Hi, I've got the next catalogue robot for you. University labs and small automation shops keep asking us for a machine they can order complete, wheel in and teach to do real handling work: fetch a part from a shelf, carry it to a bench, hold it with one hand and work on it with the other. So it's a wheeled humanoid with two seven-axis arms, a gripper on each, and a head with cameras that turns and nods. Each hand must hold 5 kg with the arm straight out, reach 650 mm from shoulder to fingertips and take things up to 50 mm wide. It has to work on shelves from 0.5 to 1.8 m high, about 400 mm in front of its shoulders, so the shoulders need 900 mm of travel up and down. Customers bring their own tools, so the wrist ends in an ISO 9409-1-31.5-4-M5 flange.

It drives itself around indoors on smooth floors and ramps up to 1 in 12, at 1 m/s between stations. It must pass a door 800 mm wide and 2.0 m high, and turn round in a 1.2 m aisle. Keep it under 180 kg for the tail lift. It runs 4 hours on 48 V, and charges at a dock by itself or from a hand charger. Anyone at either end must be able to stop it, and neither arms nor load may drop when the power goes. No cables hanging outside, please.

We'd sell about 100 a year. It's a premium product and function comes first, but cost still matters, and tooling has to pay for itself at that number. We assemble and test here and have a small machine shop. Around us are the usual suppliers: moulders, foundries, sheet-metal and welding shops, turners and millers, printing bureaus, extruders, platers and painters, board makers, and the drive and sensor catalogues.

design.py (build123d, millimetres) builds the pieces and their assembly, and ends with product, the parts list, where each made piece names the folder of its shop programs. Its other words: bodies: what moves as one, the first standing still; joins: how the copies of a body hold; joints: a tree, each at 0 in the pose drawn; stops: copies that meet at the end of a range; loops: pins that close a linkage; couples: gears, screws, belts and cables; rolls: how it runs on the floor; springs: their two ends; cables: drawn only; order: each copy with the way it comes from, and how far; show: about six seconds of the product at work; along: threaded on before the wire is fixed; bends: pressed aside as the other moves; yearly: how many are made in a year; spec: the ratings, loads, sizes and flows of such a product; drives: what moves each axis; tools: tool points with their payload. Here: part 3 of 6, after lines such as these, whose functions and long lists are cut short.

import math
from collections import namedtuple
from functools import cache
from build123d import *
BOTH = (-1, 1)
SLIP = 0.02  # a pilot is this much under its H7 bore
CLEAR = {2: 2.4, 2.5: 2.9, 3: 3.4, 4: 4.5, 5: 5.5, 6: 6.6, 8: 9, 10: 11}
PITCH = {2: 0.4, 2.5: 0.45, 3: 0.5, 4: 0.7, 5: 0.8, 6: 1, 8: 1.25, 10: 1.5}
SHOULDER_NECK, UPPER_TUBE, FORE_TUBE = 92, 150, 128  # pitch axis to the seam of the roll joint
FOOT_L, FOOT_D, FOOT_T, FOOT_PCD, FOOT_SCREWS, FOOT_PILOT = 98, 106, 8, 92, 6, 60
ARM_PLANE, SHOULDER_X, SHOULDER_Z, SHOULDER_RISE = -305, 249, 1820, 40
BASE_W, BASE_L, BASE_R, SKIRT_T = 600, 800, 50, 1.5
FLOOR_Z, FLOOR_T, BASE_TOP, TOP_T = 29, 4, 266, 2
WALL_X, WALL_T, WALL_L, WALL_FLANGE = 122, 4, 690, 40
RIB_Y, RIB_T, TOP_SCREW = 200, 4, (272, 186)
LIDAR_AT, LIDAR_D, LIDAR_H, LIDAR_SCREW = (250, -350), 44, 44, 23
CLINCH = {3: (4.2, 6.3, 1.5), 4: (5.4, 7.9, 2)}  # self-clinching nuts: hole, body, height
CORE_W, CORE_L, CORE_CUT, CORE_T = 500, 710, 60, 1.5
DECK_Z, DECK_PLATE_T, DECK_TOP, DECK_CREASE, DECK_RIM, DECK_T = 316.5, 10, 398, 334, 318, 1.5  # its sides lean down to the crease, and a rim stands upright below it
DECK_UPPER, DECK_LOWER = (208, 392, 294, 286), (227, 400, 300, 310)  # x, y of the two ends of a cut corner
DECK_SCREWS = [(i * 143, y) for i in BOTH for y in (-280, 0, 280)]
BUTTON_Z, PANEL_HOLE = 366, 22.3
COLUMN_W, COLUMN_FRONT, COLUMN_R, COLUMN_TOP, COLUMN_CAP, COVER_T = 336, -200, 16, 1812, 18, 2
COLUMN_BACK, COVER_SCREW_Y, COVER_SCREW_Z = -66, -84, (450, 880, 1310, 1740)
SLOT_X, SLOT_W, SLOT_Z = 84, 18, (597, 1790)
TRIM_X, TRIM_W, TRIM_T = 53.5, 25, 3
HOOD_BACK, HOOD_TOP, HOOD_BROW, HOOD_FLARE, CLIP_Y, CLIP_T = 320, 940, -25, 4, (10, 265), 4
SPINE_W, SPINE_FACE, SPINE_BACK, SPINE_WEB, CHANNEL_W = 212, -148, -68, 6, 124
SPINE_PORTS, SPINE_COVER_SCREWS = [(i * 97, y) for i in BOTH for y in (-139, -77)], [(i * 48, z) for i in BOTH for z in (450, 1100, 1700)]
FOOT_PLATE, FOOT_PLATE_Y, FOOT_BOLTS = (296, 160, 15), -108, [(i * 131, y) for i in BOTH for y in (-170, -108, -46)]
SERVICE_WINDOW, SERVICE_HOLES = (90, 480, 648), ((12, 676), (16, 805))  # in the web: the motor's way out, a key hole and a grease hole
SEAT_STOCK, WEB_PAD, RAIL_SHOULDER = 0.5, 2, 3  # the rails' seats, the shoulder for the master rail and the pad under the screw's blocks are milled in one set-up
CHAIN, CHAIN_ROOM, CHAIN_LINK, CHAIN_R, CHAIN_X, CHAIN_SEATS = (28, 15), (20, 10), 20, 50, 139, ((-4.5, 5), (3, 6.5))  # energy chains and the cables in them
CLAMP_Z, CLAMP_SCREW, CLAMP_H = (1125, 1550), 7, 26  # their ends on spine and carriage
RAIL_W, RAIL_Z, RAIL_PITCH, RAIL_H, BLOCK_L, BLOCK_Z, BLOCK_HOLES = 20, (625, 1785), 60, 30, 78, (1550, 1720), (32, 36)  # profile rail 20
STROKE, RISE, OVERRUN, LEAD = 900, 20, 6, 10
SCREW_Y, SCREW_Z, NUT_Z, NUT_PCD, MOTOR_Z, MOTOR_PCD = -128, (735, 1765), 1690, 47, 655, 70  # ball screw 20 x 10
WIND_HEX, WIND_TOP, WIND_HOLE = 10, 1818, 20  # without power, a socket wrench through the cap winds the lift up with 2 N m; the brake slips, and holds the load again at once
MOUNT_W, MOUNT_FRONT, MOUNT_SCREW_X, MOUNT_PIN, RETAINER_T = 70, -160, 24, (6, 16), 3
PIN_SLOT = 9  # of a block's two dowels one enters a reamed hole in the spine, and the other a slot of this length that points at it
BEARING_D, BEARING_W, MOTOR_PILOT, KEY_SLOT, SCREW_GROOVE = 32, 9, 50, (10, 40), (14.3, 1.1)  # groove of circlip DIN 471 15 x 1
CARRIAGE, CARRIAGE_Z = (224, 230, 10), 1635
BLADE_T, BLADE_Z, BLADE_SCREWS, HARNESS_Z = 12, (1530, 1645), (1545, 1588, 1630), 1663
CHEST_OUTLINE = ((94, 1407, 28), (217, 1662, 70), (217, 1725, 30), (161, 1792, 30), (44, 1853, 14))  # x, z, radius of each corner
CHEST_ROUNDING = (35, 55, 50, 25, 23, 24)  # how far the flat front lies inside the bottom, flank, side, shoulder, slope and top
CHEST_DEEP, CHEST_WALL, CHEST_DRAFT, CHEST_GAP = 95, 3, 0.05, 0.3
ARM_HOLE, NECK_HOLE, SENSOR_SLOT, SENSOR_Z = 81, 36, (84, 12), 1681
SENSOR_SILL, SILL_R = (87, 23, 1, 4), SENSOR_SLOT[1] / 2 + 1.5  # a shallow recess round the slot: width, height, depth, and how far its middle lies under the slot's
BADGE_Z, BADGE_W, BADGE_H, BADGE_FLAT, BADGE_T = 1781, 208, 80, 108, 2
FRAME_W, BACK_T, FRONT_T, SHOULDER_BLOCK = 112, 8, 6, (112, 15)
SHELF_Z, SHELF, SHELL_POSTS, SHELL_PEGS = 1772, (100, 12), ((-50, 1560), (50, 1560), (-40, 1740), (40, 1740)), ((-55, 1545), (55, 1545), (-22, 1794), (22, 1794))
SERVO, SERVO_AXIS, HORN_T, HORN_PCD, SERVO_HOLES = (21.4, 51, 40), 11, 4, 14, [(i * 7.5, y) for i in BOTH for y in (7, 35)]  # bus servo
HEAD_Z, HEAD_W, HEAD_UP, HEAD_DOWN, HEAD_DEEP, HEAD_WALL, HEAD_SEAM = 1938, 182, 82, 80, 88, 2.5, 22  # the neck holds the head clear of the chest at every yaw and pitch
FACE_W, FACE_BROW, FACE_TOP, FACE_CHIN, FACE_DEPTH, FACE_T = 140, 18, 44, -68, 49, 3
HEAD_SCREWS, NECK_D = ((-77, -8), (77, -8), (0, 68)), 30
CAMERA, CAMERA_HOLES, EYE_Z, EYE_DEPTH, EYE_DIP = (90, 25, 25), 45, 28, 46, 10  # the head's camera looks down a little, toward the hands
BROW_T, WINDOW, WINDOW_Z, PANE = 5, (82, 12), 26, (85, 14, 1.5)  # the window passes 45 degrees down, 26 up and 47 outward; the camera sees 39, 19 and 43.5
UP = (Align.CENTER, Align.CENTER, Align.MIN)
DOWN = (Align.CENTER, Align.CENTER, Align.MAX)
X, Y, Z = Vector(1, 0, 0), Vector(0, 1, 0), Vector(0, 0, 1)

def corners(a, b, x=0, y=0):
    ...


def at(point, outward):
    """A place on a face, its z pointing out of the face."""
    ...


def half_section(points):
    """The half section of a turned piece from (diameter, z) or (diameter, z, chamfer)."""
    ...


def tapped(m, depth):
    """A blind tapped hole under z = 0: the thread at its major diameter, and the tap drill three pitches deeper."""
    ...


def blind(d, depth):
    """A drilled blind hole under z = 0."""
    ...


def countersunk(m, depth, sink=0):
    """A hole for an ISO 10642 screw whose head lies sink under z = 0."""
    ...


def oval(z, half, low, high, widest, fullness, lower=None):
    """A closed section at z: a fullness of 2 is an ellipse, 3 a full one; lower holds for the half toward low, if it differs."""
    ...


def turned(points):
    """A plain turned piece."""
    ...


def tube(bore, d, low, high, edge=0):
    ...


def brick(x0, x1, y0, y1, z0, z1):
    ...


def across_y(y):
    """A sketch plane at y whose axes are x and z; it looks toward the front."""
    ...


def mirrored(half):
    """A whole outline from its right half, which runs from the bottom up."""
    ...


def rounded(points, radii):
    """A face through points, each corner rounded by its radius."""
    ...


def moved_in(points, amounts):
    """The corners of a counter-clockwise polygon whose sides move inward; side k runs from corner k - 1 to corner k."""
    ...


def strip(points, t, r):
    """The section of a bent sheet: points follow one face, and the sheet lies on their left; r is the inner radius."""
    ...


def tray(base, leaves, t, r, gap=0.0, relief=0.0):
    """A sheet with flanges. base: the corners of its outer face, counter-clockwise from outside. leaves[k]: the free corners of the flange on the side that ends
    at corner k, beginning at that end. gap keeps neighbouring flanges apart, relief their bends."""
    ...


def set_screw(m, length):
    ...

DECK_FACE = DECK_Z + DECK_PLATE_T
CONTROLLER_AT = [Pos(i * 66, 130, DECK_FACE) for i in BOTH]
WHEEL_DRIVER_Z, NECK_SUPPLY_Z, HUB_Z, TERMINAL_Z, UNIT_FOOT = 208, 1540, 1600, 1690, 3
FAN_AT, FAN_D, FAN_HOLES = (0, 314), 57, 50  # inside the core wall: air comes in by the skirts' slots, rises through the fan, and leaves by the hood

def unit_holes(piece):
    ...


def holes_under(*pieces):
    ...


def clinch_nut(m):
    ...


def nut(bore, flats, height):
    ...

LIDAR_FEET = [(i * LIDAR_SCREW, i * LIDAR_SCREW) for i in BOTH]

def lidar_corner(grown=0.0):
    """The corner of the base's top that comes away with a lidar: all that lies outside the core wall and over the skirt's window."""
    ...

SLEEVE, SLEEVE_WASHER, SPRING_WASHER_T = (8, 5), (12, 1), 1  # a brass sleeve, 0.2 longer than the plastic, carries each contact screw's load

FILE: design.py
def make_contact_spring_washer():
    """It is conical, and drawn pressed flat."""
    return tube(4.3, 9, 0, SPRING_WASHER_T)


RING_TERMINAL_HOLE = 4.3  # hole in the ring
RING_TERMINAL_B = 8.5  # ring's outer diameter
RING_TERMINAL_T = 0.8  # ring thickness
RING_TERMINAL_F = 7.8  # from the stud's axis to the sleeve
RING_TERMINAL_H = 10.5  # sleeve length
RING_TERMINAL_BARREL = 4.0  # barrel's outer diameter; its bore is BARREL - 2 T
RING_TERMINAL_BARRELL = 4.8  # barrel length
RING_TERMINAL_SLEEVE = 4.9  # sleeve diameter before crimping


def make_ring_terminal_terminal():
    with BuildPart() as terminal:
        with BuildSketch():
            Circle(RING_TERMINAL_B / 2)
            with Locations((RING_TERMINAL_F / 2 - 0.1, 0)):
                Rectangle(RING_TERMINAL_F - 0.2, 0.85 * RING_TERMINAL_BARREL)  # the neck, which runs into the barrel
            Circle(RING_TERMINAL_HOLE / 2, mode=Mode.SUBTRACT)
        extrude(amount=RING_TERMINAL_T)
        with BuildSketch(Plane.YZ.offset(RING_TERMINAL_F - 0.8)):
            with Locations((0, RING_TERMINAL_BARREL / 2)):
                Circle(RING_TERMINAL_BARREL / 2)
                Circle(RING_TERMINAL_BARREL / 2 - RING_TERMINAL_T, mode=Mode.SUBTRACT)
        extrude(amount=RING_TERMINAL_BARRELL)
    return terminal.part


def make_ring_terminal_sleeve():
    with BuildPart() as sleeve:
        with BuildSketch(Plane.YZ.offset(RING_TERMINAL_F)):
            with Locations((0, RING_TERMINAL_BARREL / 2)):
                Circle(RING_TERMINAL_SLEEVE / 2)
                Circle(RING_TERMINAL_BARREL / 2 + 0.03, mode=Mode.SUBTRACT)
        extrude(amount=RING_TERMINAL_H)
        fillet(sleeve.edges().filter_by(GeomType.CIRCLE).group_by(Axis.X)[-1].sort_by(SortBy.RADIUS)[-1], 0.2)
    return sleeve.part


def make_contact_nut():
    return nut(4, 7, 3.2)


def make_charge_socket():
    outline = [(-16, -17), (16, -17), (16, 11), (0, 23), (-16, 11)]
    with BuildPart() as part:
        extrude(rounded(outline, (2, 2, 8, 6, 8)), 7, dir=Z)
        Cylinder(13, 11, align=UP)  # sprung lid
        Cylinder(11, 26, align=DOWN)
    return part.part


def make_charge_socket_nut():
    return nut(22, 27, 4)


def make_base_top():
    with BuildPart() as part:
        with BuildSketch():
            RectangleRounded(BASE_W, BASE_L, BASE_R)
            RectangleRounded(2 * (WALL_X + WALL_FLANGE) + 10, WALL_L + 10, 10, mode=Mode.SUBTRACT)
            with Locations(*corners(2 * TOP_SCREW[0], 2 * TOP_SCREW[1])):
                Circle(CLEAR[4] / 2, mode=Mode.SUBTRACT)
            with PolarLocations(0, 2):
                Polygon(*lidar_corner(0.3), align=None, mode=Mode.SUBTRACT)
        extrude(amount=TOP_T)
    return part.part


def make_core_wall():
    x, y = CORE_W / 2, CORE_L / 2
    with BuildPart() as part:
        extrude(strip([(-x, -0.3), (-x, -y), (x - CORE_CUT, -y), (x, CORE_CUT - y), (x, -0.3)], CORE_T, 3), DECK_Z - BASE_TOP - 0.5, dir=Z)
    return part.part


def make_lidar():
    with BuildPart() as part:
        revolve(half_section([(0, -38), (50, -38, 2), (50, 0), (LIDAR_D + 2, 0), (LIDAR_D + 2, 8), (LIDAR_D - 3, LIDAR_H, 3), (0, LIDAR_H)]), Axis.Z)
        with BuildSketch():
            RectangleRounded(56, 56, 6)
            with Locations(*LIDAR_FEET):
                Circle(CLEAR[3] / 2, mode=Mode.SUBTRACT)
        extrude(amount=3)
    return part.part


# ================================================================ deck
def octagon(ax, ay, bx, by):
    return mirrored([(ax, -ay), (bx, -by), (bx, by), (ax, ay)])

def hood_x(y):
    """Half the width of the rear hood at y."""
    return COLUMN_W / 2 + (y - COLUMN_BACK) * math.tan(math.radians(HOOD_FLARE))


CLIPS = [Pos(i * hood_x(y), y, DECK_TOP) * Rot(0, 0, 90 - i * (90 + HOOD_FLARE)) * Pos(-COVER_T, 0, 0) for i in BOTH for y in CLIP_Y]
CLIP_FOOT, CLIP_EYE = -18, 20
POSTS = [*(tuple((c * Pos(CLIP_FOOT, 0, 0)).position)[:2] for c in CLIPS), (-200, -300), (200, -300)]
DECK_WAYS, DECK_WAY = ((-70, -6), (70, -6)), (80, 26)  # cable ways
DECK_LEAN = math.atan2(DECK_LOWER[1] - DECK_UPPER[1], DECK_TOP - DECK_CREASE)
BUTTON_SEAT = at((0, -DECK_UPPER[1] - (DECK_TOP - BUTTON_Z) * math.tan(DECK_LEAN), BUTTON_Z), (0, -math.cos(DECK_LEAN), math.sin(DECK_LEAN)))


def make_deck_plate():
    with BuildPart() as part:
        with BuildSketch():
            add(rounded(moved_in(octagon(*DECK_LOWER), [6] * 8), [5] * 8))
            with Locations(*DECK_WAYS):
                SlotOverall(*DECK_WAY, mode=Mode.SUBTRACT)
            with Locations(FAN_AT):
                Circle(FAN_D / 2, mode=Mode.SUBTRACT)
        extrude(amount=DECK_PLATE_T)
        controllers = [tuple((p * Pos(x, y)).position)[:2] for p in CONTROLLER_AT for x, y in unit_holes("Arm controller")]
        small = [*holes_under("Arm supply", "Lift driver", "Logic supply", "Computer", "Ethernet switch", "Brake supply"), *controllers, *corners(FAN_HOLES, FAN_HOLES, *FAN_AT)[::3]]
        for d, places in ((CLEAR[8], DECK_SCREWS), (8, FOOT_BOLTS), (5, POSTS), (4, small)):
            with Locations(*places):
                Hole(d / 2)
    return part.part


def make_edge_guard():
    with BuildPart() as part:
        for grown, low, high in ((0, 0, DECK_PLATE_T), (3, -1.5, 0), (3, DECK_PLATE_T, DECK_PLATE_T + 1.5)):
            with BuildSketch(Plane.XY.offset(low)):
                SlotOverall(DECK_WAY[0] + grown, DECK_WAY[1] + grown)
                SlotOverall(DECK_WAY[0] - 3, DECK_WAY[1] - 3, mode=Mode.SUBTRACT)
            extrude(amount=high - low)
    return part.part


def make_deck_cover():
    upper, lower = ([(x, y, z) for x, y in octagon(*size)] for size, z in ((DECK_UPPER, DECK_TOP), (DECK_LOWER, DECK_CREASE)))
    with BuildPart() as part:
        add(tray(upper, {k: [lower[k], lower[k - 1]] for k in range(8)}, DECK_T, DECK_T, 0.9, 1))
        with BuildSketch(Plane.XY.offset(DECK_TOP)):  # under the column and the hood
            with Locations((0, FOOT_PLATE_Y)):
                RectangleRounded(FOOT_PLATE[0] + 6, FOOT_PLATE[1] + 6, 4)
            with Locations((0, 130)):
                RectangleRounded(284, 340, 10)
            with Locations(*POSTS[:4]):
                Circle(CLEAR[5] / 2)
        extrude(amount=-DECK_T, mode=Mode.SUBTRACT)
        with Locations(BUTTON_SEAT):
            Hole(PANEL_HOLE / 2, 4)
    return part.part


def make_deck_rim():
    """Half of the band that is welded under the cover, and ties its eight sides together."""
    ax, ay, bx, by = DECK_LOWER
    with BuildPart() as part:
        extrude(strip([(-bx, -0.3), (-bx, -by), (-ax, -ay), (ax, -ay), (bx, -by), (bx, -0.3)], DECK_T, DECK_T), DECK_CREASE - DECK_RIM - 0.45, dir=Z)
    return part.part


POST_L = DECK_TOP - DECK_T - DECK_FACE


def make_deck_post():
    with BuildPart() as part:
        with BuildSketch():
            RegularPolygon(4, 6, major_radius=False)
        extrude(amount=POST_L)
        Cylinder(5 / 2, 8, align=DOWN)
        with Locations((0, 0, POST_L)):
            Hole(5 / 2, 12)
    return part.part


def make_power_button_body():
    return turned([(0, -30), (20, -30), (20, -16), (22, -16), (22, 0), (32, 0), (32, 3, 1), (25, 3), (25, 1), (0, 1)])


def make_power_button_lens():
    return turned([(0, 1), (24.8, 1), (24.8, 4), (20, 5.5), (0, 6)])


def make_power_button_nut():
    return nut(22, 25, 3)


# ================================================================ column and lift; drawn in the robot's own frame, with the carriage near the top
SPINE_Z = (DECK_FACE + FOOT_PLATE[2], COLUMN_TOP - 2)
WEB_Y, BLOCK_Y = SPINE_BACK - SPINE_WEB, SPINE_FACE - RAIL_H
PAD_Y, CARRIAGE_Y = WEB_Y - WEB_PAD, BLOCK_Y - CARRIAGE[2]
LIFT_RANGE = (RISE - STROKE - OVERRUN, RISE + OVERRUN)
RAIL_HOLES = [RAIL_Z[0] + 10 + k * RAIL_PITCH for k in range(20)]
BUFFERS = [(i * SLOT_X, z) for i in BOTH for z in (RAIL_Z[0] - 10, RAIL_Z[1] + 10)]
MOUNTS = {"motor": (MOTOR_Z, SCREW_Z[0]), "head": (SCREW_Z[1] - 2, SCREW_Z[1] + 14)}
MOUNT_SCREWS = {"motor": corners(2 * MOUNT_SCREW_X, SCREW_Z[0] - MOTOR_Z - 24, 0, sum(MOUNTS["motor"]) / 2), "head": [(i * MOUNT_SCREW_X, sum(MOUNTS["head"]) / 2) for i in BOTH]}
MOUNT_PINS = {which: [(i * x, sum(MOUNTS[which]) / 2) for i in BOTH] for which, x in (("motor", MOUNT_SCREW_X), ("head", MOUNT_SCREW_X / 2))}
PIN_HOLES, PIN_SLOTS = zip(*MOUNT_PINS.values())
NUT_BLOCK = (NUT_Z, NUT_Z + 34)
NUT_SCREWS = corners(44, 18, 0, sum(NUT_BLOCK) / 2)
SENSORS = [(-27, sum(NUT_BLOCK) / 2 + RISE + 20), (-27, sum(NUT_BLOCK) / 2 + RISE - STROKE - 20)]
BLOCK_SCREWS = [p for i in BOTH for z in BLOCK_Z for p in corners(*BLOCK_HOLES, i * SLOT_X, z)]
RETAINER_SCREWS = corners(36, 36, 0, SCREW_Y)
CHAIN_Y = (BLOCK_Y - CARRIAGE[2] / 2 + 2 * CHAIN_R, BLOCK_Y - CARRIAGE[2] / 2)  # the fixed and the moving run
CLAMPS = [[Pos(i * w / 2, y, z) * Rot(0, 0, 90 - 90 * i) for i in BOTH] for w, y, z in zip((SPINE_W, CARRIAGE[0]), CHAIN_Y, CLAMP_Z)]
CHAIN_END = -CLAMP_H / 2 - 2 - CHAIN_LINK
CHAIN_LINKS = math.ceil((max(abs(CLAMP_Z[1] + lift - CLAMP_Z[0]) for lift in LIFT_RANGE) + math.pi * CHAIN_R) / CHAIN_LINK) + 2  # two links are spare with the carriage on its buffers
CHAIN_BEND_Z = sum(CLAMP_Z) / 2 + CHAIN_END - (CHAIN_LINKS * CHAIN_LINK - math.pi * CHAIN_R) / 2
BLOCK_SINK, BUFFER_L = 1, 22
Key = namedtuple("Key", "z shaft width seat")  # DIN 6885 A: its middle, the shaft, its section, and its depth in the shaft
KEYS, KEY_L, COUPLING_Z = (Key(MOTOR_Z + 21, 14, 5, 3), Key(MOTOR_Z + 41, 12, 4, 2.5)), 12, MOTOR_Z + 15


def spine_section(stock=0):
    x, inner, shoulder = SPINE_W / 2, CHANNEL_W / 2, SLOT_X + RAIL_W / 2 - stock
    cell = [(inner + 3, SPINE_FACE + 8), (SLOT_X + 3, SPINE_FACE + 8), (x - 3, SPINE_FACE + 26), (x - 3, SPINE_BACK - 27), (x - 26, SPINE_BACK - 3), (inner + 3, SPINE_BACK - 3)]
    outline = mirrored([(MOUNT_W / 2, PAD_Y - stock), (MOUNT_W / 2, WEB_Y), (inner, WEB_Y), (inner, SPINE_FACE - stock), (x, SPINE_FACE - stock), (x, SPINE_BACK)])
    outline[4:5] = [(shoulder, SPINE_FACE - stock), (shoulder, SPINE_FACE - RAIL_SHOULDER), (x, SPINE_FACE - RAIL_SHOULDER)]  # the other rail is set by running the carriage along it
    return outline, [cell, [(-a, b) for a, b in cell[::-1]]]


def make_column_spine():
    outline, cells = spine_section()
    with BuildPart() as part:
        with BuildSketch(Plane.XY.offset(SPINE_Z[0])):
            Polygon(*outline, align=None)
            for cell in cells:
                Polygon(*cell, align=None, mode=Mode.SUBTRACT)
        extrude(amount=SPINE_Z[1] - SPINE_Z[0], dir=Z)
        with Locations(*(at((x, y, SPINE_Z[0]), -Z) for x, y in SPINE_PORTS), *(at((x, y, SPINE_Z[1]), Z) for x, y in SPINE_PORTS[1::2])):
            add(tapped(8, 24), mode=Mode.SUBTRACT)
        for d, places in ((5, [(i * SLOT_X, z) for i in BOTH for z in RAIL_HOLES]), (8, BUFFERS)):
            with Locations(*(at((x, SPINE_FACE, z), -Y) for x, z in places)):
                Hole(d / 2, 8)
        in_web = [(5, SPINE_COVER_SCREWS), (3, [(x, z + dz) for x, z in SENSORS for dz in (-8, 8)]), *((d, [(0, z)]) for d, z in SERVICE_HOLES)]
        for d, places in (*in_web, *((CLEAR[6], p) for p in MOUNT_SCREWS.values()), (MOUNT_PIN[0], PIN_HOLES)):
            with Locations(*(at((x, SPINE_BACK, z), Y) for x, z in places)):
                Hole(d / 2, SPINE_WEB + WEB_PAD)
        with BuildSketch(across_y(SPINE_BACK)):
            with Locations((0, sum(SERVICE_WINDOW[1:]) / 2)):
                RectangleRounded(SERVICE_WINDOW[0], SERVICE_WINDOW[2] - SERVICE_WINDOW[1], 12)
            with Locations(*PIN_SLOTS):
                SlotOverall(PIN_SLOT, MOUNT_PIN[0] + SLIP)
        extrude(amount=SPINE_WEB + WEB_PAD, mode=Mode.SUBTRACT)
        with Locations(*(clamp * at((0, 0, k * CLAMP_SCREW), X) for clamp in CLAMPS[0] for k in BOTH)):
            add(tapped(4, 9), mode=Mode.SUBTRACT)
    return part.part


def make_column_foot():
    with BuildPart() as part:
        with BuildSketch(), Locations((0, FOOT_PLATE_Y)):
            RectangleRounded(*FOOT_PLATE[:2], 6)
        extrude(amount=FOOT_PLATE[2])
        with Locations(*FOOT_BOLTS):
            Hole(CLEAR[8] / 2)
        with Locations(*(at((x, y, 0), -Z) for x, y in SPINE_PORTS)):
            add(countersunk(8, FOOT_PLATE[2]), mode=Mode.SUBTRACT)
    return part.part


RAIL_SECTION = mirrored([(RAIL_W / 2, 0), (RAIL_W / 2, 5), (7.3, 8), (7.3, 11), (RAIL_W / 2, 14), (RAIL_W / 2, 16), (8.5, 17.5)])


def make_profile_rail():
    """Its underside lies on y = 0, its top toward -y."""
    with BuildPart() as part:
        extrude(Pos(0, 0, RAIL_Z[0]) * rounded([(x, -y) for x, y in RAIL_SECTION], [0] * 14), RAIL_Z[1] - RAIL_Z[0], dir=Z)
        with Locations(*(at((0, -17.5, z), -Y) for z in RAIL_HOLES)):
            CounterBoreHole(3, 4.75, 8.5, 18)
    return part.part


def make_rail_block():
    with BuildPart() as part:
        add(brick(-22, 22, -RAIL_H, -4.6, -25, 25))
        add(brick(-21, 21, 1 - RAIL_H, -4.6, -BLOCK_L / 2, BLOCK_L / 2))  # end caps
        extrude(rounded([(x, -y) for x, y in moved_in(RAIL_SECTION, [-0.04] * 14)], [0] * 14), BLOCK_L, both=True, mode=Mode.SUBTRACT)
        with Locations(*(at((x, -RAIL_H, z), -Y) for x, z in corners(*BLOCK_HOLES))):
            Hole(5 / 2, 6)
        with Locations(at((21, 10 - RAIL_H, BLOCK_L / 2 - 7), X)):  # grease nipple, on the outer side
            Cylinder(3, 8, align=UP)
    return part.part


def make_end_buffer():
    return tube(8.4, 20, 0, BUFFER_L, 0.5)


def chain_clamp(seat):
    """x = 0 is its foot, on a side that lies at seat. It spaces the chain's end from there; above it, each cable is pushed into its seat and tied."""
    middle, top = CHAIN_X - seat, CLAMP_H / 2
    with BuildPart() as part:
        add(brick(0, middle - CHAIN[0] / 2, -7, 7, -top, top))
        add(brick(0, middle + CHAIN[0] / 2, -7, 7, top, top + 12))
        for x, d in CHAIN_SEATS:
            with BuildSketch(Plane.XY.offset(top)), Locations((middle + x, 0)):
                Circle(d / 2)
                Rectangle(0.8 * d, 8, align=(Align.CENTER, Align.MIN))
            extrude(amount=12, mode=Mode.SUBTRACT)
        with Locations(*(at((0, 0, k * CLAMP_SCREW), X) for k in BOTH)):
            Hole(CLEAR[4] / 2)
    return part.part


def make_spine_clamp():
    return chain_clamp(SPINE_W / 2)


def make_harness_clamp():
    return chain_clamp(CARRIAGE[0] / 2)


def make_chain_bracket():
    """The end link of an energy chain, with a tab on its inner side; z = 0 is the middle of the clamp that it is screwed to."""
    with BuildPart() as part:
        with BuildSketch(Plane.XY.offset(CHAIN_END)):
            Rectangle(*CHAIN)
            Rectangle(*CHAIN_ROOM, mode=Mode.SUBTRACT)
        extrude(amount=CHAIN_LINK)
        add(brick(-CHAIN[0] / 2, -CHAIN_ROOM[0] / 2, -CHAIN[1] / 2, CHAIN[1] / 2, CHAIN_END, CLAMP_H / 2 - 0.5))
        with Locations(*(at((-CHAIN_ROOM[0] / 2, 0, k * CLAMP_SCREW), X) for k in BOTH)):
            Hole(CLEAR[4] / 2, CHAIN[0] / 2)
    return part.part


def make_limit_sensor():
    with BuildPart() as part:
        Box(14, 26, 8, align=UP)
        Box(14, 9, 22, align=UP)
        with GridLocations(1, 16, 1, 2):
            Hole(CLEAR[3] / 2)
    return part.part


def key_seat(key):
    """The floor of a shaft's keyway, z pointing out of it and x along the shaft."""
    return Plane(origin=(0, key.seat - key.shaft / 2, key.z), x_dir=Z, z_dir=-Y).location


def parallel_key(key):
    with BuildPart() as part:
        with BuildSketch():
            SlotOverall(KEY_L, key.width)
        extrude(amount=key.width)
    return part.part


def make_ball_screw():
    low, high = SCREW_Z
    clip, (groove, width) = high + BEARING_W, SCREW_GROOVE
    with BuildPart() as part:
        add(turned([(0, low - 48), (12, low - 48, 0.5), (12, low - 28), (15, low - 28), (15, low), (20, low), (20, high), (15, high),
                    (15, clip), (groove, clip), (groove, clip + width), (15, clip + width), (15, clip + 4, 0.5), (0, clip + 4)]))
        with BuildSketch(Plane.XY.offset(WIND_TOP)):
            RegularPolygon(WIND_HEX / 2, 6, major_radius=False)
        extrude(amount=clip + 4 - WIND_TOP)
        add(key_seat(KEYS[1]) * parallel_key(KEYS[1]), mode=Mode.SUBTRACT)
    return part.part


def make_ball_nut():
    """z = 0 is the flange's upper face, which carries the nut block."""
    with BuildPart() as part:
        with BuildSketch():
            Circle(29)
            Rectangle(60, 44, mode=Mode.INTERSECT)
            with PolarLocations(NUT_PCD / 2, 4, 45):
                Circle(CLEAR[6] / 2, mode=Mode.SUBTRACT)
        extrude(amount=-10)
        Cylinder(18 - SLIP / 2, 44, align=UP)
        Hole(10)
    return part.part


def screw_mount(which):
    """A block round the screw's axis; two dowels place it on the web's pad."""
    low, high = MOUNTS[which]
    outline = [(-MOUNT_W / 2, PAD_Y), (-MOUNT_W / 2, MOUNT_FRONT), (MOUNT_W / 2, MOUNT_FRONT), (MOUNT_W / 2, PAD_Y)]
    with BuildPart() as part:
        extrude(Pos(0, 0, low) * rounded(outline, (0, 6, 6, 0)), high - low, dir=Z)
        with Locations(*(at((x, PAD_Y, z), Y) for x, z in MOUNT_SCREWS[which])):
            add(tapped(6, 14), mode=Mode.SUBTRACT)
        with Locations(*(at((x, PAD_Y, z), Y) for x, z in MOUNT_PINS[which])):
            add(blind(MOUNT_PIN[0], MOUNT_PIN[1] / 2 + 4), mode=Mode.SUBTRACT)
    return part.part


MOUNT_BORES = ((BEARING_D, 2 * BEARING_W), (28, 24))  # diameter, and depth from the top: the angular pair's seat and its shoulder


def make_motor_mount():
    """One block holds the angular pair, centres the motor under it and closes in the coupling."""
    low, high = MOUNTS["motor"]
    with BuildPart() as part:
        add(screw_mount("motor"))
        with Locations((0, SCREW_Y, high)):
            for d, depth in MOUNT_BORES:
                Hole(d / 2, depth)
        with Locations(*((x, y, high) for x, y in RETAINER_SCREWS)):
            add(tapped(4, 9), mode=Mode.SUBTRACT)
        with Locations(at((0, SCREW_Y, low), -Z)):
            Cylinder(MOTOR_PILOT / 2, high - low - MOUNT_BORES[1][1], align=DOWN, mode=Mode.SUBTRACT)
            with PolarLocations(MOTOR_PCD / 2, 4, 45):
                add(tapped(5, 14), mode=Mode.SUBTRACT)
        with BuildSketch(across_y(SCREW_Y)), Locations((0, (KEYS[0].z + KEYS[1].z) / 2)):  # for the screw's key and the set screws
            SlotOverall(KEY_SLOT[1], KEY_SLOT[0], rotation=90)
        extrude(amount=SCREW_Y - MOUNT_FRONT, mode=Mode.SUBTRACT)
        with Locations(at((0, PAD_Y, KEYS[0].z), Y)):  # the motor's set screw is reached from behind too
            Cylinder(9 / 2, PAD_Y - SCREW_Y, align=DOWN, mode=Mode.SUBTRACT)
    return part.part


def make_floating_bearing_block():
    """Its bore runs through: the bearing floats both ways as the spine grows and shrinks."""
    with BuildPart() as part:
        add(screw_mount("head"))
        with Locations((0, SCREW_Y, MOUNTS["head"][1])):
            Hole(BEARING_D / 2)
    return part.part


def make_bearing_retainer():
    with BuildPart() as part:
        with BuildSketch():
            RectangleRounded(48, 48, 6)
            Circle(14, mode=Mode.SUBTRACT)
            with Locations(*((x, y - SCREW_Y) for x, y in RETAINER_SCREWS)):
                Circle(CLEAR[4] / 2, mode=Mode.SUBTRACT)
        extrude(amount=RETAINER_T)
    return part.part


def make_screw_bearing_outer():
    d, mid = 20.5, BEARING_W / 2
    return turned([(d, 0, 0.3), (BEARING_D, 0, 0.3), (BEARING_D, BEARING_W, 0.3), (d, BEARING_W, 0.3), (d, mid + 2), (d + 4, mid), (d, mid - 2)])


def make_screw_bearing_inner():
    d, mid = 20.4, BEARING_W / 2  # the balls are drawn as one ridge on this ring
    return turned([(15, 0, 0.3), (d, 0, 0.3), (d, mid - 2), (d + 4, mid), (d, mid + 2), (d, BEARING_W, 0.3), (15, BEARING_W, 0.3)])


def make_thrust_bearing_outer():
    return make_screw_bearing_outer()


def make_thrust_bearing_inner():
    return make_screw_bearing_inner()


def make_screw_lock_nut():
    return turned([(15, 0), (20, 0), (25, -2.5), (25, -8, 0.5), (15, -8)])


def key_top(key):
    return key.shaft / 2 - key.seat + key.width


def make_lift_coupling():
    """Each hub is keyed, with a set screw on its key."""
    with BuildPart() as part:
        add(turned([(14, 0), (32, 0, 0.5), (32, 12), (29, 12), (29, 20), (32, 20), (32, 32, 0.5), (12, 32), (12, 16), (14, 16)]))
        for key, low in zip(KEYS, (0, 16)):
            add(brick(-key.width / 2, key.width / 2, -key_top(key) - 0.3, 0, low, low + 16), mode=Mode.SUBTRACT)
        with Locations(*(at((0, -16, key.z - COUPLING_Z), -Y) for key in KEYS)):
            Hole(5 / 2, 10)
    return part.part


def make_coupling_set_screw():
    return set_screw(5, 6)


def make_lift_motor():
    """z = 0 is the flange's face; brake and encoder lie at the far end."""
    with BuildPart() as part:
        with BuildSketch():
            RectangleRounded(60, 60, 4)
            with PolarLocations(MOTOR_PCD / 2, 4, 45):
                Circle(CLEAR[5] / 2, mode=Mode.SUBTRACT)
        extrude(amount=-8)
        with BuildSketch(Plane.XY.offset(-8)) as body:
            Rectangle(60, 60)
            chamfer(body.vertices(), 18)
        extrude(amount=-135)
        Cylinder((MOTOR_PILOT - SLIP) / 2, 3, align=UP)
        with Locations((0, 0, 3)):
            Hole(7.05, 40)
        add(brick(30, 42, -10, 10, -130, -100))  # sockets for power, brake and encoder
    return part.part


def make_lift_motor_shaft():
    with BuildPart() as part:
        add(turned([(0, -36), (14, -36), (14, 30, 0.5), (0, 30)]))
        add(Pos(0, 0, -MOTOR_Z) * key_seat(KEYS[0]) * parallel_key(KEYS[0]), mode=Mode.SUBTRACT)
    return part.part


def make_nut_block():
    outline = [(-MOUNT_W / 2, BLOCK_Y), (MOUNT_W / 2, BLOCK_Y), (MOUNT_W / 2, SCREW_Y + 28), (-MOUNT_W / 2, SCREW_Y + 28)]
    with BuildPart() as part:
        extrude(Pos(0, 0, NUT_Z) * rounded(outline, (0, 0, 6, 6)), NUT_BLOCK[1] - NUT_Z, dir=Z)
        with Locations(at((0, SCREW_Y, NUT_Z), -Z)):
            Hole(36.6 / 2)  # the nut is set to the screw before it is tightened
            with PolarLocations(NUT_PCD / 2, 4, 45):
                add(tapped(6, 12), mode=Mode.SUBTRACT)
        with Locations(*(at((x, BLOCK_Y, z), -Y) for x, z in NUT_SCREWS)):
            add(tapped(6, 17), mode=Mode.SUBTRACT)
    return part.part


def make_foot_washer():
    return tube(8.4, 16, 0, 1.6)


def make_carriage_plate():
    with BuildPart() as part:
        with BuildSketch(across_y(BLOCK_Y)):
            with Locations((0, CARRIAGE_Z)):
                RectangleRounded(*CARRIAGE[:2], 6)
            with Locations((0, CARRIAGE_Z - 30)):
                RectangleRounded(80, 120, 15, mode=Mode.SUBTRACT)
            with Locations((0, HARNESS_Z)), GridLocations(CARRIAGE[0], 1, 2, 1):
                SlotOverall(80, 26, mode=Mode.SUBTRACT)
        extrude(amount=CARRIAGE[2])
        for m, sink, places in ((5, BLOCK_SINK, BLOCK_SCREWS), (6, 0, NUT_SCREWS)):
            with Locations(*(at((x, CARRIAGE_Y, z), -Y) for x, z in places)):
                add(countersunk(m, CARRIAGE[2], sink), mode=Mode.SUBTRACT)
        with Locations(*(clamp * at((0, 0, k * CLAMP_SCREW), X) for clamp in CLAMPS[1] for k in BOTH)):
            add(tapped(4, 9.5), mode=Mode.SUBTRACT)
        with Locations(*(at((i * SLOT_X, BLOCK_Y, z), Y) for i in BOTH for z in BLADE_SCREWS)):
            add(countersunk(6, CARRIAGE[2]), mode=Mode.SUBTRACT)
    return part.part


BACK_Y, FRONT_Y = ARM_PLANE + FRAME_W / 2, ARM_PLANE - FRAME_W / 2  # inner faces of the chest's two plates


def make_carriage_blade():
    with BuildPart() as part:
        add(brick(-BLADE_T / 2, BLADE_T / 2, BACK_Y + BACK_T, CARRIAGE_Y, *BLADE_Z))
        with Locations(*(at((0, y, z), way) for y, way in ((CARRIAGE_Y, Y), (BACK_Y + BACK_T, -Y)) for z in BLADE_SCREWS)):
            add(tapped(6, 19), mode=Mode.SUBTRACT)
    return part.part


COVER_LOW = DECK_TOP + 0.5


def make_column_front_cover():
    x = COLUMN_W / 2
    with BuildPart() as part:
        extrude(Pos(0, 0, COVER_LOW) * strip([(-x, COLUMN_BACK), (-x, COLUMN_FRONT), (x, COLUMN_FRONT), (x, COLUMN_BACK)], COVER_T, COLUMN_R), COLUMN_TOP - COVER_LOW, dir=Z)
        with BuildSketch(across_y(COLUMN_FRONT)), Locations((0, sum(SLOT_Z) / 2)), GridLocations(2 * SLOT_X, 1, 2, 1):
            RectangleRounded(SLOT_W, SLOT_Z[1] - SLOT_Z[0], 1.5)
        extrude(amount=-COVER_T, mode=Mode.SUBTRACT)
        with Locations(*(at((0, COVER_SCREW_Y, z), X) for z in COVER_SCREW_Z)):
            Hole(CLEAR[4] / 2)
    return part.part


def make_column_rear_cover():
    x, front = COLUMN_W / 2 - COVER_T, COVER_SCREW_Y - 12
    with BuildPart() as part:
        extrude(Pos(0, 0, COVER_LOW) * strip([(x, front), (x, COLUMN_BACK), (-x, COLUMN_BACK), (-x, front)], COVER_T, COVER_T), COLUMN_TOP - COVER_LOW, dir=Z)
        with BuildSketch(across_y(SPINE_BACK)):
            with Locations((0, COVER_LOW)), GridLocations(256, 1, 2, 1):
                RectangleRounded(56, 220, 10)
            with Locations((0, 648)):  # over the web's window, holes and screws, behind the hood
                RectangleRounded(SERVICE_WINDOW[0] + 10, 356, 14)
            with Locations(*MOUNT_SCREWS["head"]):
                Circle(13 / 2)
            with Locations(*SPINE_COVER_SCREWS):
                Circle(CLEAR[5] / 2)
        extrude(amount=-COVER_T, mode=Mode.SUBTRACT)
        with Locations(*(at((0, COVER_SCREW_Y, z), X) for z in COVER_SCREW_Z)):
            Hole(CLINCH[4][0] / 2)
    return part.part


def make_clinch_nut():
    return clinch_nut(4)


def make_column_trim():
    with BuildPart() as part:
        Box(TRIM_W, TRIM_T, COLUMN_TOP - COVER_LOW, align=UP)
    return part.part


def make_slot_brush():
    """Two rows of bristles that meet behind a slot; they are drawn parted round blade and harness."""
    with BuildPart() as part:
        with BuildSketch(across_y(COLUMN_FRONT + COVER_T)):
            with Locations((0, sum(SLOT_Z) / 2)):
                Rectangle(SLOT_W + 16, SLOT_Z[1] - SLOT_Z[0] + 10)
            with Locations((0, (BLADE_Z[0] + HARNESS_Z) / 2)):
                SlotCenterToCenter(HARNESS_Z - BLADE_Z[0] + 4, BLADE_T + 0.4, rotation=90, mode=Mode.SUBTRACT)
        extrude(amount=-1.5)
    return part.part


def make_column_cap():
    x, rim = COLUMN_W / 2, 4
    outline = [(-x, COLUMN_BACK), (-x, COLUMN_FRONT), (x, COLUMN_FRONT), (x, COLUMN_BACK)]
    section = lambda inset, z: Pos(0, 0, z) * rounded(moved_in(outline, [inset] * 4), [max(r - inset, 10) for r in (12, COLUMN_R + COVER_T, COLUMN_R + COVER_T, 12)])
    with BuildPart() as part:
        extrude(section(0, COLUMN_TOP), COLUMN_CAP, dir=Z)
        fillet(part.edges().group_by(Axis.Z)[-1], 11)
        extrude(section(rim + 1, COLUMN_TOP), COLUMN_CAP - rim - 2, dir=Z, mode=Mode.SUBTRACT)
        with Locations(*((x, y, SPINE_Z[1]) for x, y in SPINE_PORTS[1::2])):
            Cylinder(8.5, COLUMN_CAP - 3, align=UP)
        with Locations(*((x, y, COLUMN_TOP + COLUMN_CAP) for x, y in SPINE_PORTS[1::2])):
            CounterBoreHole(CLEAR[8] / 2, 7, 9, 30)
        with Locations((0, SCREW_Y, COLUMN_TOP + COLUMN_CAP)):
            Hole(WIND_HOLE / 2, COLUMN_CAP)
    return part.part


def make_winding_plug():
    return turned([(0, 1.5), (WIND_HOLE + 5, 1.5, 0.8), (WIND_HOLE + 5, 0), (WIND_HOLE + 0.4, 0), (WIND_HOLE + 0.4, -7, 0.8), (WIND_HOLE - 4, -7), (WIND_HOLE - 4, 0), (0, 0)])


HOOD_EDGE = ((HOOD_BACK, COVER_LOW + 1.5), (HOOD_BROW, HOOD_TOP), (COLUMN_BACK + 0.5, HOOD_TOP))
HOOD_SLOPE = Vector(0, *HOOD_EDGE[1]) - Vector(0, *HOOD_EDGE[0])
HOOD_OUT = HOOD_SLOPE.cross(X).normalized()
RELEASE_AT = [at(Vector(x, *HOOD_EDGE[0]) + HOOD_SLOPE * 0.85, HOOD_OUT) for x in (-60, 0, 60)]  # hold-to-release buttons for the brakes of right arm, wheels and left arm
HOOD_STOP = at(Vector(0, *HOOD_EDGE[0]) + HOOD_SLOPE * 0.46, HOOD_OUT)  # the rear stop button within a standing person's reach, under the vents


def make_hood_back():
    plan = mirrored([(hood_x(y) - COVER_T / math.cos(math.radians(HOOD_FLARE)), y) for y in (COLUMN_BACK, HOOD_BACK + 10)])
    with BuildPart() as part:
        extrude(Plane.YZ * strip(HOOD_EDGE, COVER_T, COVER_T), BASE_W / 2, both=True)
        extrude(rounded(plan, [0] * 4), HOOD_TOP + 10, dir=Z, mode=Mode.INTERSECT)
        with BuildSketch(Plane(origin=Vector(0, *HOOD_EDGE[0]) + HOOD_SLOPE * 0.62, x_dir=-X, z_dir=HOOD_OUT)), GridLocations(84, 14, 3, 8):
            SlotOverall(70, 5)
        extrude(amount=COVER_T + 1, both=True, mode=Mode.SUBTRACT)
        with Locations(*RELEASE_AT, HOOD_STOP):
            Hole(PANEL_HOLE / 2, COVER_T + 1)
    return part.part


def make_release_button():
    """Its face lies under its rim, so that leaning on it doesn't press it."""
    return turned([(0, -30), (20, -30), (20, -16), (22, -16), (22, 0), (29, 0), (29, 6, 1), (22, 6), (22, 3), (0, 3)])


def make_hood_side():
    """y runs backward from the column along the flared side."""
    along = lambda y: (y - COLUMN_BACK) / math.cos(math.radians(HOOD_FLARE))
    outline = [(along(y), z) for y, z in ((HOOD_BACK, COVER_LOW), *HOOD_EDGE, (COLUMN_BACK + 0.5, COVER_LOW))]
    with BuildPart() as part:
        extrude(Plane.YZ * rounded(outline, (0, 0, 2 * COVER_T, 0, 0)), COVER_T / 2, both=True)
        with Locations(*(at((0, along(y), DECK_TOP + CLIP_EYE), X) for y in CLIP_Y)):
            Hole(CLEAR[4] / 2)
    return part.part


def make_hood_clip():
    with BuildPart() as part:
        extrude(Plane.XZ * strip([(CLIP_FOOT - 8, 0), (0, 0), (0, CLIP_EYE + 8)], CLIP_T, CLIP_T), 10, both=True)
        with Locations((CLIP_FOOT, 0, 0)):
            Hole(CLEAR[5] / 2)
        with Locations(at((0, 0, CLIP_EYE), X)):
            Hole(4 / 2)
    return part.part


# ================================================================ chest; y = 0 of its shells is the seam between them
def chest_body(wall=0.0, past=0.0):
    """The front half of the chest, or the room one wall inside it; past lengthens it behind the seam."""
    corners_, rounding = mirrored(CHEST_OUTLINE), [*CHEST_ROUNDING, *CHEST_ROUNDING[-2:0:-1]]
    curve = lambda c, t: (CHEST_DEEP * math.sin(t), CHEST_DRAFT * CHEST_DEEP * math.sin(t) + (c - CHEST_DRAFT * CHEST_DEEP) * (1 - math.cos(t)))
    fine = {c: [curve(c, k * math.pi / 1600) for k in range(-120, 801)] for c in set(rounding)}
    start, sections = math.asin((CHEST_GAP / 2 - past) / (CHEST_DEEP - wall)), []
    for k in range(15):
        t = start + (math.radians(86) - start) * k / 14
        depth = (CHEST_DEEP - wall) * (math.sin(t) if k == 0 else math.sin(t) / math.sin(math.radians(86)))
        if wall and k < 14:
            inset = {c: max(i + math.sqrt(wall ** 2 - (y - depth) ** 2) for y, i in fine[c] if abs(y - depth) < wall) for c in fine}
        else:
            inset = {c: curve(c, math.asin(depth / CHEST_DEEP) if k < 14 else math.radians(89))[1] + wall / 3 for c in fine}
        face = rounded(moved_in(corners_, [inset[c] for c in rounding]), [p[2] - wall * math.cos(t) for p in corners_])
        sections.append(across_y(-depth) * face.outer_wire())
    return Solid.make_loft(sections)


def arm_foot(sign):
    """Where an arm's first joint has its seam; z points out along the first axis."""
    return Pos(sign * SHOULDER_X, ARM_PLANE, SHOULDER_Z) * Rot(0, sign * (90 - SHOULDER_RISE), 0) * Pos(0, 0, -SHOULDER_NECK)


BLADE_WINDOW = (BLADE_T + 6, BLADE_Z[0] - 4, HARNESS_Z + 10)


def chest_shell(front):
    with BuildPart() as part:
        add(chest_body())
        add(chest_body(CHEST_WALL, 2), mode=Mode.SUBTRACT)
        with Locations(*(Pos(0, -ARM_PLANE, 0) * arm_foot(i) for i in BOTH)):
            Cylinder(ARM_HOLE / 2, 50, mode=Mode.SUBTRACT)
        with Locations((0, 0, CHEST_OUTLINE[-1][1])):
            Cylinder(NECK_HOLE / 2, 30, mode=Mode.SUBTRACT)
        with BuildSketch(across_y(-CHEST_DEEP)):
            if front:
                with Locations((0, SENSOR_Z)):
                    SlotOverall(*SENSOR_SLOT)
            else:
                with Locations((0, sum(BLADE_WINDOW[1:]) / 2)), GridLocations(2 * SLOT_X, 1, 2, 1):
                    RectangleRounded(BLADE_WINDOW[0], BLADE_WINDOW[2] - BLADE_WINDOW[1], 4)
        extrude(amount=-12, mode=Mode.SUBTRACT)
        if front:
            with BuildSketch(across_y(-CHEST_DEEP)), Locations((0, SENSOR_Z - SENSOR_SILL[3])):
                RectangleRounded(*SENSOR_SILL[:2], SILL_R)
            extrude(amount=-SENSOR_SILL[2], mode=Mode.SUBTRACT)
    return part.part


def make_chest_front_shell():
    return chest_shell(True)


def make_chest_rear_shell():
    return chest_shell(False)


def make_chest_badge():
    x, y, flat = BADGE_W / 2, BADGE_H / 2, BADGE_FLAT / 2
    with BuildPart() as part:
        with BuildSketch() as outline:
            with BuildLine():
                for i in BOTH:
                    Line((-flat, i * y), (flat, i * y))
                    for k in BOTH:
                        SagittaArc((k * flat, i * y), (k * x, 0), 4 * i * k)
            make_face()
            fillet(outline.vertices(), 8)
        extrude(amount=BADGE_T)
    return part.part


BLOCK_SEATS = [arm_foot(i) * Pos(0, 0, -FOOT_L) for i in BOTH]
BLOCK_EDGE_SCREWS = [(x, -SHOULDER_BLOCK[1] / 2) for x in (-42, 0, 42)]
FRAME_SCREWS = [*((p.X, p.Z) for seat in BLOCK_SEATS for x, z in BLOCK_EDGE_SCREWS for p in [(seat * Pos(x, 0, z)).position]), *((i * 35, SHELF_Z + SHELF[1] / 2) for i in BOTH)]
FRAME_OUTLINE = mirrored([(100, BLADE_Z[0] - 6), (150, 1652), (66, 1754), (58, 1806)])


def make_chest_back_plate():
    with BuildPart() as part:
        with BuildSketch(across_y(BACK_Y + BACK_T)):
            add(rounded(FRAME_OUTLINE, [8] * 8))
            for d, places in ((CLEAR[6], [*FRAME_SCREWS, *((i * SLOT_X, z) for i in BOTH for z in BLADE_SCREWS)]), (CLEAR[4], SHELL_POSTS), (20, [(i * SLOT_X, HARNESS_Z) for i in BOTH]),
                              (4, [(x, NECK_SUPPLY_Z) for x, _ in unit_holes("Neck supply")]),
                              (4, [(0, z + up) for piece, z in (("USB hub", HUB_Z), ("Chest terminal block", TERMINAL_Z)) for up, _ in unit_holes(piece)])):
                with Locations(*places):
                    Circle(d / 2, mode=Mode.SUBTRACT)
        extrude(amount=BACK_T)
    return part.part

def make_chest_front_plate():
    with BuildPart() as part:
        with BuildSketch(across_y(FRONT_Y)):
            add(rounded(FRAME_OUTLINE, [8] * 8))
            with Locations((0, 1610)):
                RectangleRounded(150, 90, 20, mode=Mode.SUBTRACT)
            for d, places in ((CLEAR[6], FRAME_SCREWS), (CLEAR[3], [(i * CAMERA_HOLES / 2, SENSOR_Z) for i in BOTH]), (11, SHELL_PEGS)):
                with Locations(*places):
                    Circle(d / 2, mode=Mode.SUBTRACT)
        extrude(amount=FRONT_T)
    return part.part


def make_shoulder_block():
    with BuildPart() as part:
        Box(SHOULDER_BLOCK[0], FRAME_W, SHOULDER_BLOCK[1], align=DOWN)
        Hole(FOOT_PILOT / 2)
        with PolarLocations(FOOT_PCD / 2, FOOT_SCREWS):
            Hole(6 / 2)
        with Locations(*(at((x, i * FRAME_W / 2, z), Y * i) for i in BOTH for x, z in BLOCK_EDGE_SCREWS)):
            add(tapped(6, 14), mode=Mode.SUBTRACT)
    return part.part


def make_neck_shelf():
    with BuildPart() as part:
        with BuildSketch():
            Rectangle(SHELF[0], FRAME_W)
            with Locations(*SERVO_HOLES):
                Circle(CLEAR[3] / 2, mode=Mode.SUBTRACT)
            with Locations((0, -33)):
                SlotOverall(44, 22, mode=Mode.SUBTRACT)
        extrude(amount=SHELF[1])
        with Locations(*(at((x, i * FRAME_W / 2, SHELF[1] / 2), Y * i) for i in BOTH for x, _ in FRAME_SCREWS[-2:])):
            add(tapped(6, 14), mode=Mode.SUBTRACT)
    return part.part


REAR_REACH, FRONT_REACH = (CHEST_DEEP - CHEST_WALL - FRAME_W / 2 - t for t in (BACK_T, FRONT_T))


def make_shell_post():
    return turned([(0, 0), (26, 0), (26, 2.5), (12, 5), (12, REAR_REACH), (5, REAR_REACH), (5, REAR_REACH - 10), (0, REAR_REACH - 10)])


def make_post_insert():
    return tube(4, 5, -6, 0)


def make_shell_peg():
    neck = FRONT_REACH - 2
    return turned([(0, 0), (26, 0), (26, 2.5), (12, 5), (12, neck), (7, neck), (7, neck + FRONT_T + 4), (7.8, neck + FRONT_T + 5), (5, neck + FRONT_T + 9), (0, neck + FRONT_T + 9)])


def make_peg_grommet():
    return turned([(7, -2), (15, -2, 0.5), (15, 0), (11, 0), (11, FRONT_T), (12.6, FRONT_T), (12.6, FRONT_T + 2, 0.7), (7, FRONT_T + 2)])


def make_harness_grommet():
    return turned([(16, -2), (24, -2, 0.5), (24, 0), (20, 0), (20, BACK_T), (22, BACK_T), (22, BACK_T + 2, 0.7), (16, BACK_T + 2)])


def make_depth_camera():
    """z = 0 is its back; it has two M3 holes there and two underneath."""
    with BuildPart() as part:
        with BuildSketch():
            RectangleRounded(*CAMERA[:2], 9)
        extrude(amount=CAMERA[2])
        with Locations(*((x, 0, CAMERA[2]) for x in (-32, -16, 3, 18))):
            Hole(4, 1)
        with Locations(*(p for i in BOTH for p in (at((i * CAMERA_HOLES / 2, 0, 0), -Z), at((i * CAMERA_HOLES / 2, -CAMERA[1] / 2, CAMERA[2] / 2), -Y)))):
            Hole(3 / 2, 5)
    return part.part


# ================================================================ neck and head; the head's origin is on both its axes
def make_neck_servo():
    """z = 0 is its back, z its output's axis."""
    with BuildPart() as part:
        with BuildSketch(), Locations((0, SERVO[1] / 2 - SERVO_AXIS)):
            RectangleRounded(*SERVO[:2], 3)
        extrude(amount=SERVO[2])
        with Locations(*SERVO_HOLES):
            Hole(3 / 2, 6)
        with Locations((0, 0, SERVO[2])):
            Hole(3.05, 8)
    return part.part


def make_neck_servo_horn():
    with BuildPart() as part:
        add(turned([(0, SERVO[2] - 7.9), (6, SERVO[2] - 7.9), (6, SERVO[2] + 0.1), (20, SERVO[2] + 0.1), (20, SERVO[2] + HORN_T), (0, SERVO[2] + HORN_T)]))
        with Locations((0, 0, SERVO[2] + HORN_T)), PolarLocations(HORN_PCD / 2, 4, 45):
            Hole(2.5 / 2)
    return part.part


NECK_FOOT = SHELF_Z + SHELF[1] + SERVO[2] + HORN_T - HEAD_Z
PITCH_SERVO = Plane(origin=(-SERVO[2] / 2, 0, 0), x_dir=-Y, z_dir=X).location
CHEEK_T, HORN_SEAT = 7, 4.5


def make_neck_post():
    back, under = -SERVO[2] / 2, SERVO_AXIS - SERVO[1] - 1
    with BuildPart() as part:
        add(turned([(0, NECK_FOOT), (NECK_D, NECK_FOOT, 0.5), (NECK_D, under - 8), (NECK_D - 7, under - 8), (NECK_D - 7, NECK_FOOT + HORN_SEAT), (0, NECK_FOOT + HORN_SEAT)]))
        with BuildSketch(Plane.XZ):
            Polygon((back - CHEEK_T, 6), (back - CHEEK_T, under - 8), (-13, under - 20), (-13, under - 4), (back, under), (back, 6), align=None)
        extrude(amount=12, both=True)
        with Locations((0, 0, NECK_FOOT + HORN_SEAT)):
            Cylinder(NECK_D / 2 - 3.5, 70 - HORN_SEAT, align=UP, mode=Mode.SUBTRACT)
            with PolarLocations(HORN_PCD / 2, 4, 45):
                Hole(CLEAR[2.5] / 2, HORN_SEAT)
        with BuildSketch(Plane.XZ), Locations((0, NECK_FOOT + HORN_SEAT + 9)):  # cable way
            SlotOverall(15, 13, rotation=90)
        extrude(amount=NECK_D, mode=Mode.SUBTRACT)
        with Locations(*(PITCH_SERVO * Pos(x, y) for x, y in SERVO_HOLES)):
            Hole(CLEAR[3] / 2, CHEEK_T + 1)
    return part.part


@cache
def head_body(wall=0.0):
    rows = []
    for k in range(25):
        t = math.radians(-78 + 6.5 * k)
        n = 2.5 if t > 0 else 2.1
        reach = (abs(math.sin(t)) ** n + math.cos(t) ** n) ** (-1 / n)
        size, widest = math.cos(t) * reach, -5
        rows.append((math.sin(t) * reach * (HEAD_DEEP - wall), (HEAD_W / 2 - wall) * size, widest - (HEAD_DOWN + widest - wall) * size, widest + (HEAD_UP - widest - wall) * size, widest, 2, 2.7))
    return Solid.make_loft([Plane.XZ * oval(*row) for row in rows])


def face_outline(grown=0.0):
    x, low, top = FACE_W / 2 + grown, FACE_CHIN - grown, FACE_TOP + grown
    points = mirrored([(0.42 * x, low, 45), (0.93 * x, low + 21, 26), (x, -10, 150), (x, FACE_BROW + grown / 2, 4), (0.46 * x, top, 75)])
    return rounded(points, [p[2] for p in points])


def face_block(grown, near, far):
    return Solid.extrude(across_y(-near) * face_outline(grown), -Y * (far - near))


EYE_SEAT = Pos(0, -EYE_DEPTH, EYE_Z) * Rot(90 + EYE_DIP, 0, 0) * Pos(0, 0, -CAMERA[2])  # the camera's back, in the head
EYE_SHELF, EYE_SCREWS = 4, [(i * CAMERA_HOLES / 2, -CAMERA[1] / 2, CAMERA[2] / 2) for i in BOTH]


def head_shell(front):
    seam = HEAD_SEAM + (-0.1 if front else 0.1)
    with BuildPart() as filling:
        with BuildSketch(across_y(HEAD_SEAM)), Locations(*HEAD_SCREWS):
            Circle(6.5)
        extrude(amount=HEAD_DEEP + HEAD_SEAM if front else -HEAD_DEEP)
        if front:
            add(face_block(HEAD_WALL, FACE_DEPTH - 3, 120))
        else:
            add(brick(SERVO[2] / 2 + HORN_T, SERVO[2] / 2 + HORN_T + HORN_SEAT, -22, 120, -16, 19))
    with BuildPart() as part:
        add(head_body())
        add(head_body(HEAD_WALL).cut(filling.part), mode=Mode.SUBTRACT)
        if front:
            add(brick(-120, 120, seam, 120, -120, 120), mode=Mode.SUBTRACT)
            add(face_block(0, FACE_DEPTH, 120), mode=Mode.SUBTRACT)
            add(face_block(-5, 30, 120), mode=Mode.SUBTRACT)
            with BuildSketch(across_y(-FACE_DEPTH)), Locations((0, EYE_Z)):  # the camera reaches into the ledge
                RectangleRounded(CAMERA[0] + 2, CAMERA[1] + 2, 10)
            extrude(amount=-6, mode=Mode.SUBTRACT)
            with Locations(*(at((x, seam, z), Y) for x, z in HEAD_SCREWS)):
                Cylinder(4.5, 2, align=UP)
                with Locations((0, 0, 2)):
                    Hole(2, 10)
        else:
            add(brick(-120, 120, -120, seam, -120, 120).cut(brick(20, 32, -30, 40, -20, 20)), mode=Mode.SUBTRACT)
            add(EYE_SEAT * brick(-32, 32, -CAMERA[1] / 2 - EYE_SHELF, -CAMERA[1] / 2, -4, CAMERA[2] - 2))  # the camera's shelf
            with Locations(*(EYE_SEAT * at(p, Y) for p in EYE_SCREWS)):
                Hole(CLEAR[3] / 2, EYE_SHELF)
            with Locations(PITCH_SERVO * Pos(0, 0, SERVO[2] + HORN_T)), PolarLocations(HORN_PCD / 2, 4, 45):
                Hole(CLEAR[2.5] / 2, HORN_SEAT)
            with Locations(*(at((x, seam, z), -Y) for x, z in HEAD_SCREWS)):
                Hole(4.75, 1.8)
                Hole(CLEAR[3] / 2, 8)
                with Locations((0, 0, -6)):
                    Cylinder(3.5, 90, align=DOWN, mode=Mode.SUBTRACT)
        with BuildSketch(Plane.XY.offset(-50)), Locations((0, 4)):  # the neck's slot
            SlotOverall(98, NECK_D + 4, rotation=90)
        extrude(amount=-50, mode=Mode.SUBTRACT)
    return part.part


def make_head_front_shell():
    return head_shell(True)


def make_head_rear_shell():
    return head_shell(False)


def make_head_insert():
    return tube(3, 4, -4, 0)


def make_face_panel():
    with BuildPart() as part:
        with BuildSketch():
            add(face_outline(-0.3))
            with Locations((0, FACE_BROW - 1)):
                Rectangle(200, 100, align=(Align.CENTER, Align.MIN), mode=Mode.SUBTRACT)
        extrude(amount=FACE_T)
    return part.part


def make_brow():
    """The black band over the face, with the head camera's window."""
    with BuildPart() as part:
        add(face_block(-0.3, FACE_DEPTH, FACE_DEPTH + BROW_T))
        add(brick(-99, 99, -120, 0, -120, FACE_BROW - 0.7), mode=Mode.SUBTRACT)
        for size, depth in ((WINDOW, BROW_T), ((PANE[0] + 0.4, PANE[1] + 0.4), PANE[2])):
            with BuildSketch(across_y(-FACE_DEPTH)), Locations((0, WINDOW_Z)):
                SlotOverall(*size)
            extrude(amount=depth, mode=Mode.SUBTRACT)
    return part.part


def make_camera_pane():
    with BuildPart() as part:
        with BuildSketch():
            SlotOverall(*PANE[:2])
        extrude(amount=PANE[2])
    return part.part


# ================================================================ where every copy stands, what it moves with, what holds it, and when it goes in
PIECES, PLACES, BODIES = {}, {}, {"base": []}
JOINS, JOINTS, COUPLES, DRIVES, LOOPS, STOPS, SPRINGS, BENDS, TOOLS, CABLES = ([] for _ in range(10))


def xyz(v):
    return [round(c, 4) for c in Vector(v)]


def spot(place, x=0, y=0, z=0):
    return (place * Pos(x, y, z)).position


def way(place, direction):
    return spot(place, *direction) - place.position


def put(piece, body, place):
    """Sets one copy, and gives its name."""
    PLACES.setdefault(piece, []).append(place)
    BODIES.setdefault(body, []).append(f"{piece}-{len(PLACES[piece])}")
    return BODIES[body][-1]


def step(names, outward=None, travel=0, **more):
    names = [names] if isinstance(names, str) else list(names)
    return {"put": names, **({"from": xyz(outward), "travel": travel} if outward is not None else {}), **more}


def group(name, steps, outward=None, travel=0, **more):
    return [{"group": name, "steps": steps}, step("@" + name, outward, travel, **more)]


def screws(size, body, places, travel=None):
    """Sets a screw at each place, and gives the steps that drive them: one for each direction."""
    kind, thread = size.split()
    piece, by_way = {"ISO4762": "Cap screw ", "ISO7380": "Button screw ", "ISO10642": "Countersunk screw "}[kind] + thread, {}
    PIECES[piece] = {"bought": size}
    for place in places:
        by_way.setdefault(tuple(xyz(way(place, Z))), []).append(put(piece, body, place))
    return [step(names, outward, travel or float(thread.split("x")[1]) + 4) for outward, names in by_way.items()]


def made(piece, material, finish, **more):
    PIECES[piece] = {"folder": piece.lower().replace(" ", "_").replace("-", "_"), "material": material, "finish": finish, **more}


def bought(piece, name, material, finish, grams, **more):
    PIECES[piece] = {"bought": name, "material": material, "finish": finish, "grams": round(grams, 2), **more}


def standard(piece, name):
    PIECES[piece] = {"bought": name}


def thread(m, place, depth, male=False, pitch=None):
    """A thread that runs in from a place on a face."""
    return {"male": male, "d": m, "pitch": pitch or PITCH[m], "from": xyz(place.position), "to": xyz(spot(place, z=-depth))}


def joint(name, kind, on, moves, point, axis, span=None, **more):
    JOINTS.append({"name": name, "type": kind, "on": on, "moves": moves, "at": xyz(point), "axis": xyz(axis), **({"range": list(span)} if span else {}), **more})


def join(how, first, *others):
    JOINS.extend([other, first, how] for other in others)


def drive(name, fixed, moving, rated, peak, speed, brake):
    DRIVES.append({"joint": name, "by": [fixed, moving], "rated": rated, "peak": peak, "speed": speed, "brake": brake})


ALU, ALU_HARD, ALU_SHEET, STEEL, THIN_STEEL = "aluminium 6061-T6", "aluminium 7075-T6", "aluminium 5052-H32", "mild steel S235", "steel DC01"
WHITE, DARK, BLACK = "white paint", "#2a2a2c paint", "#1e1e20 anodised"
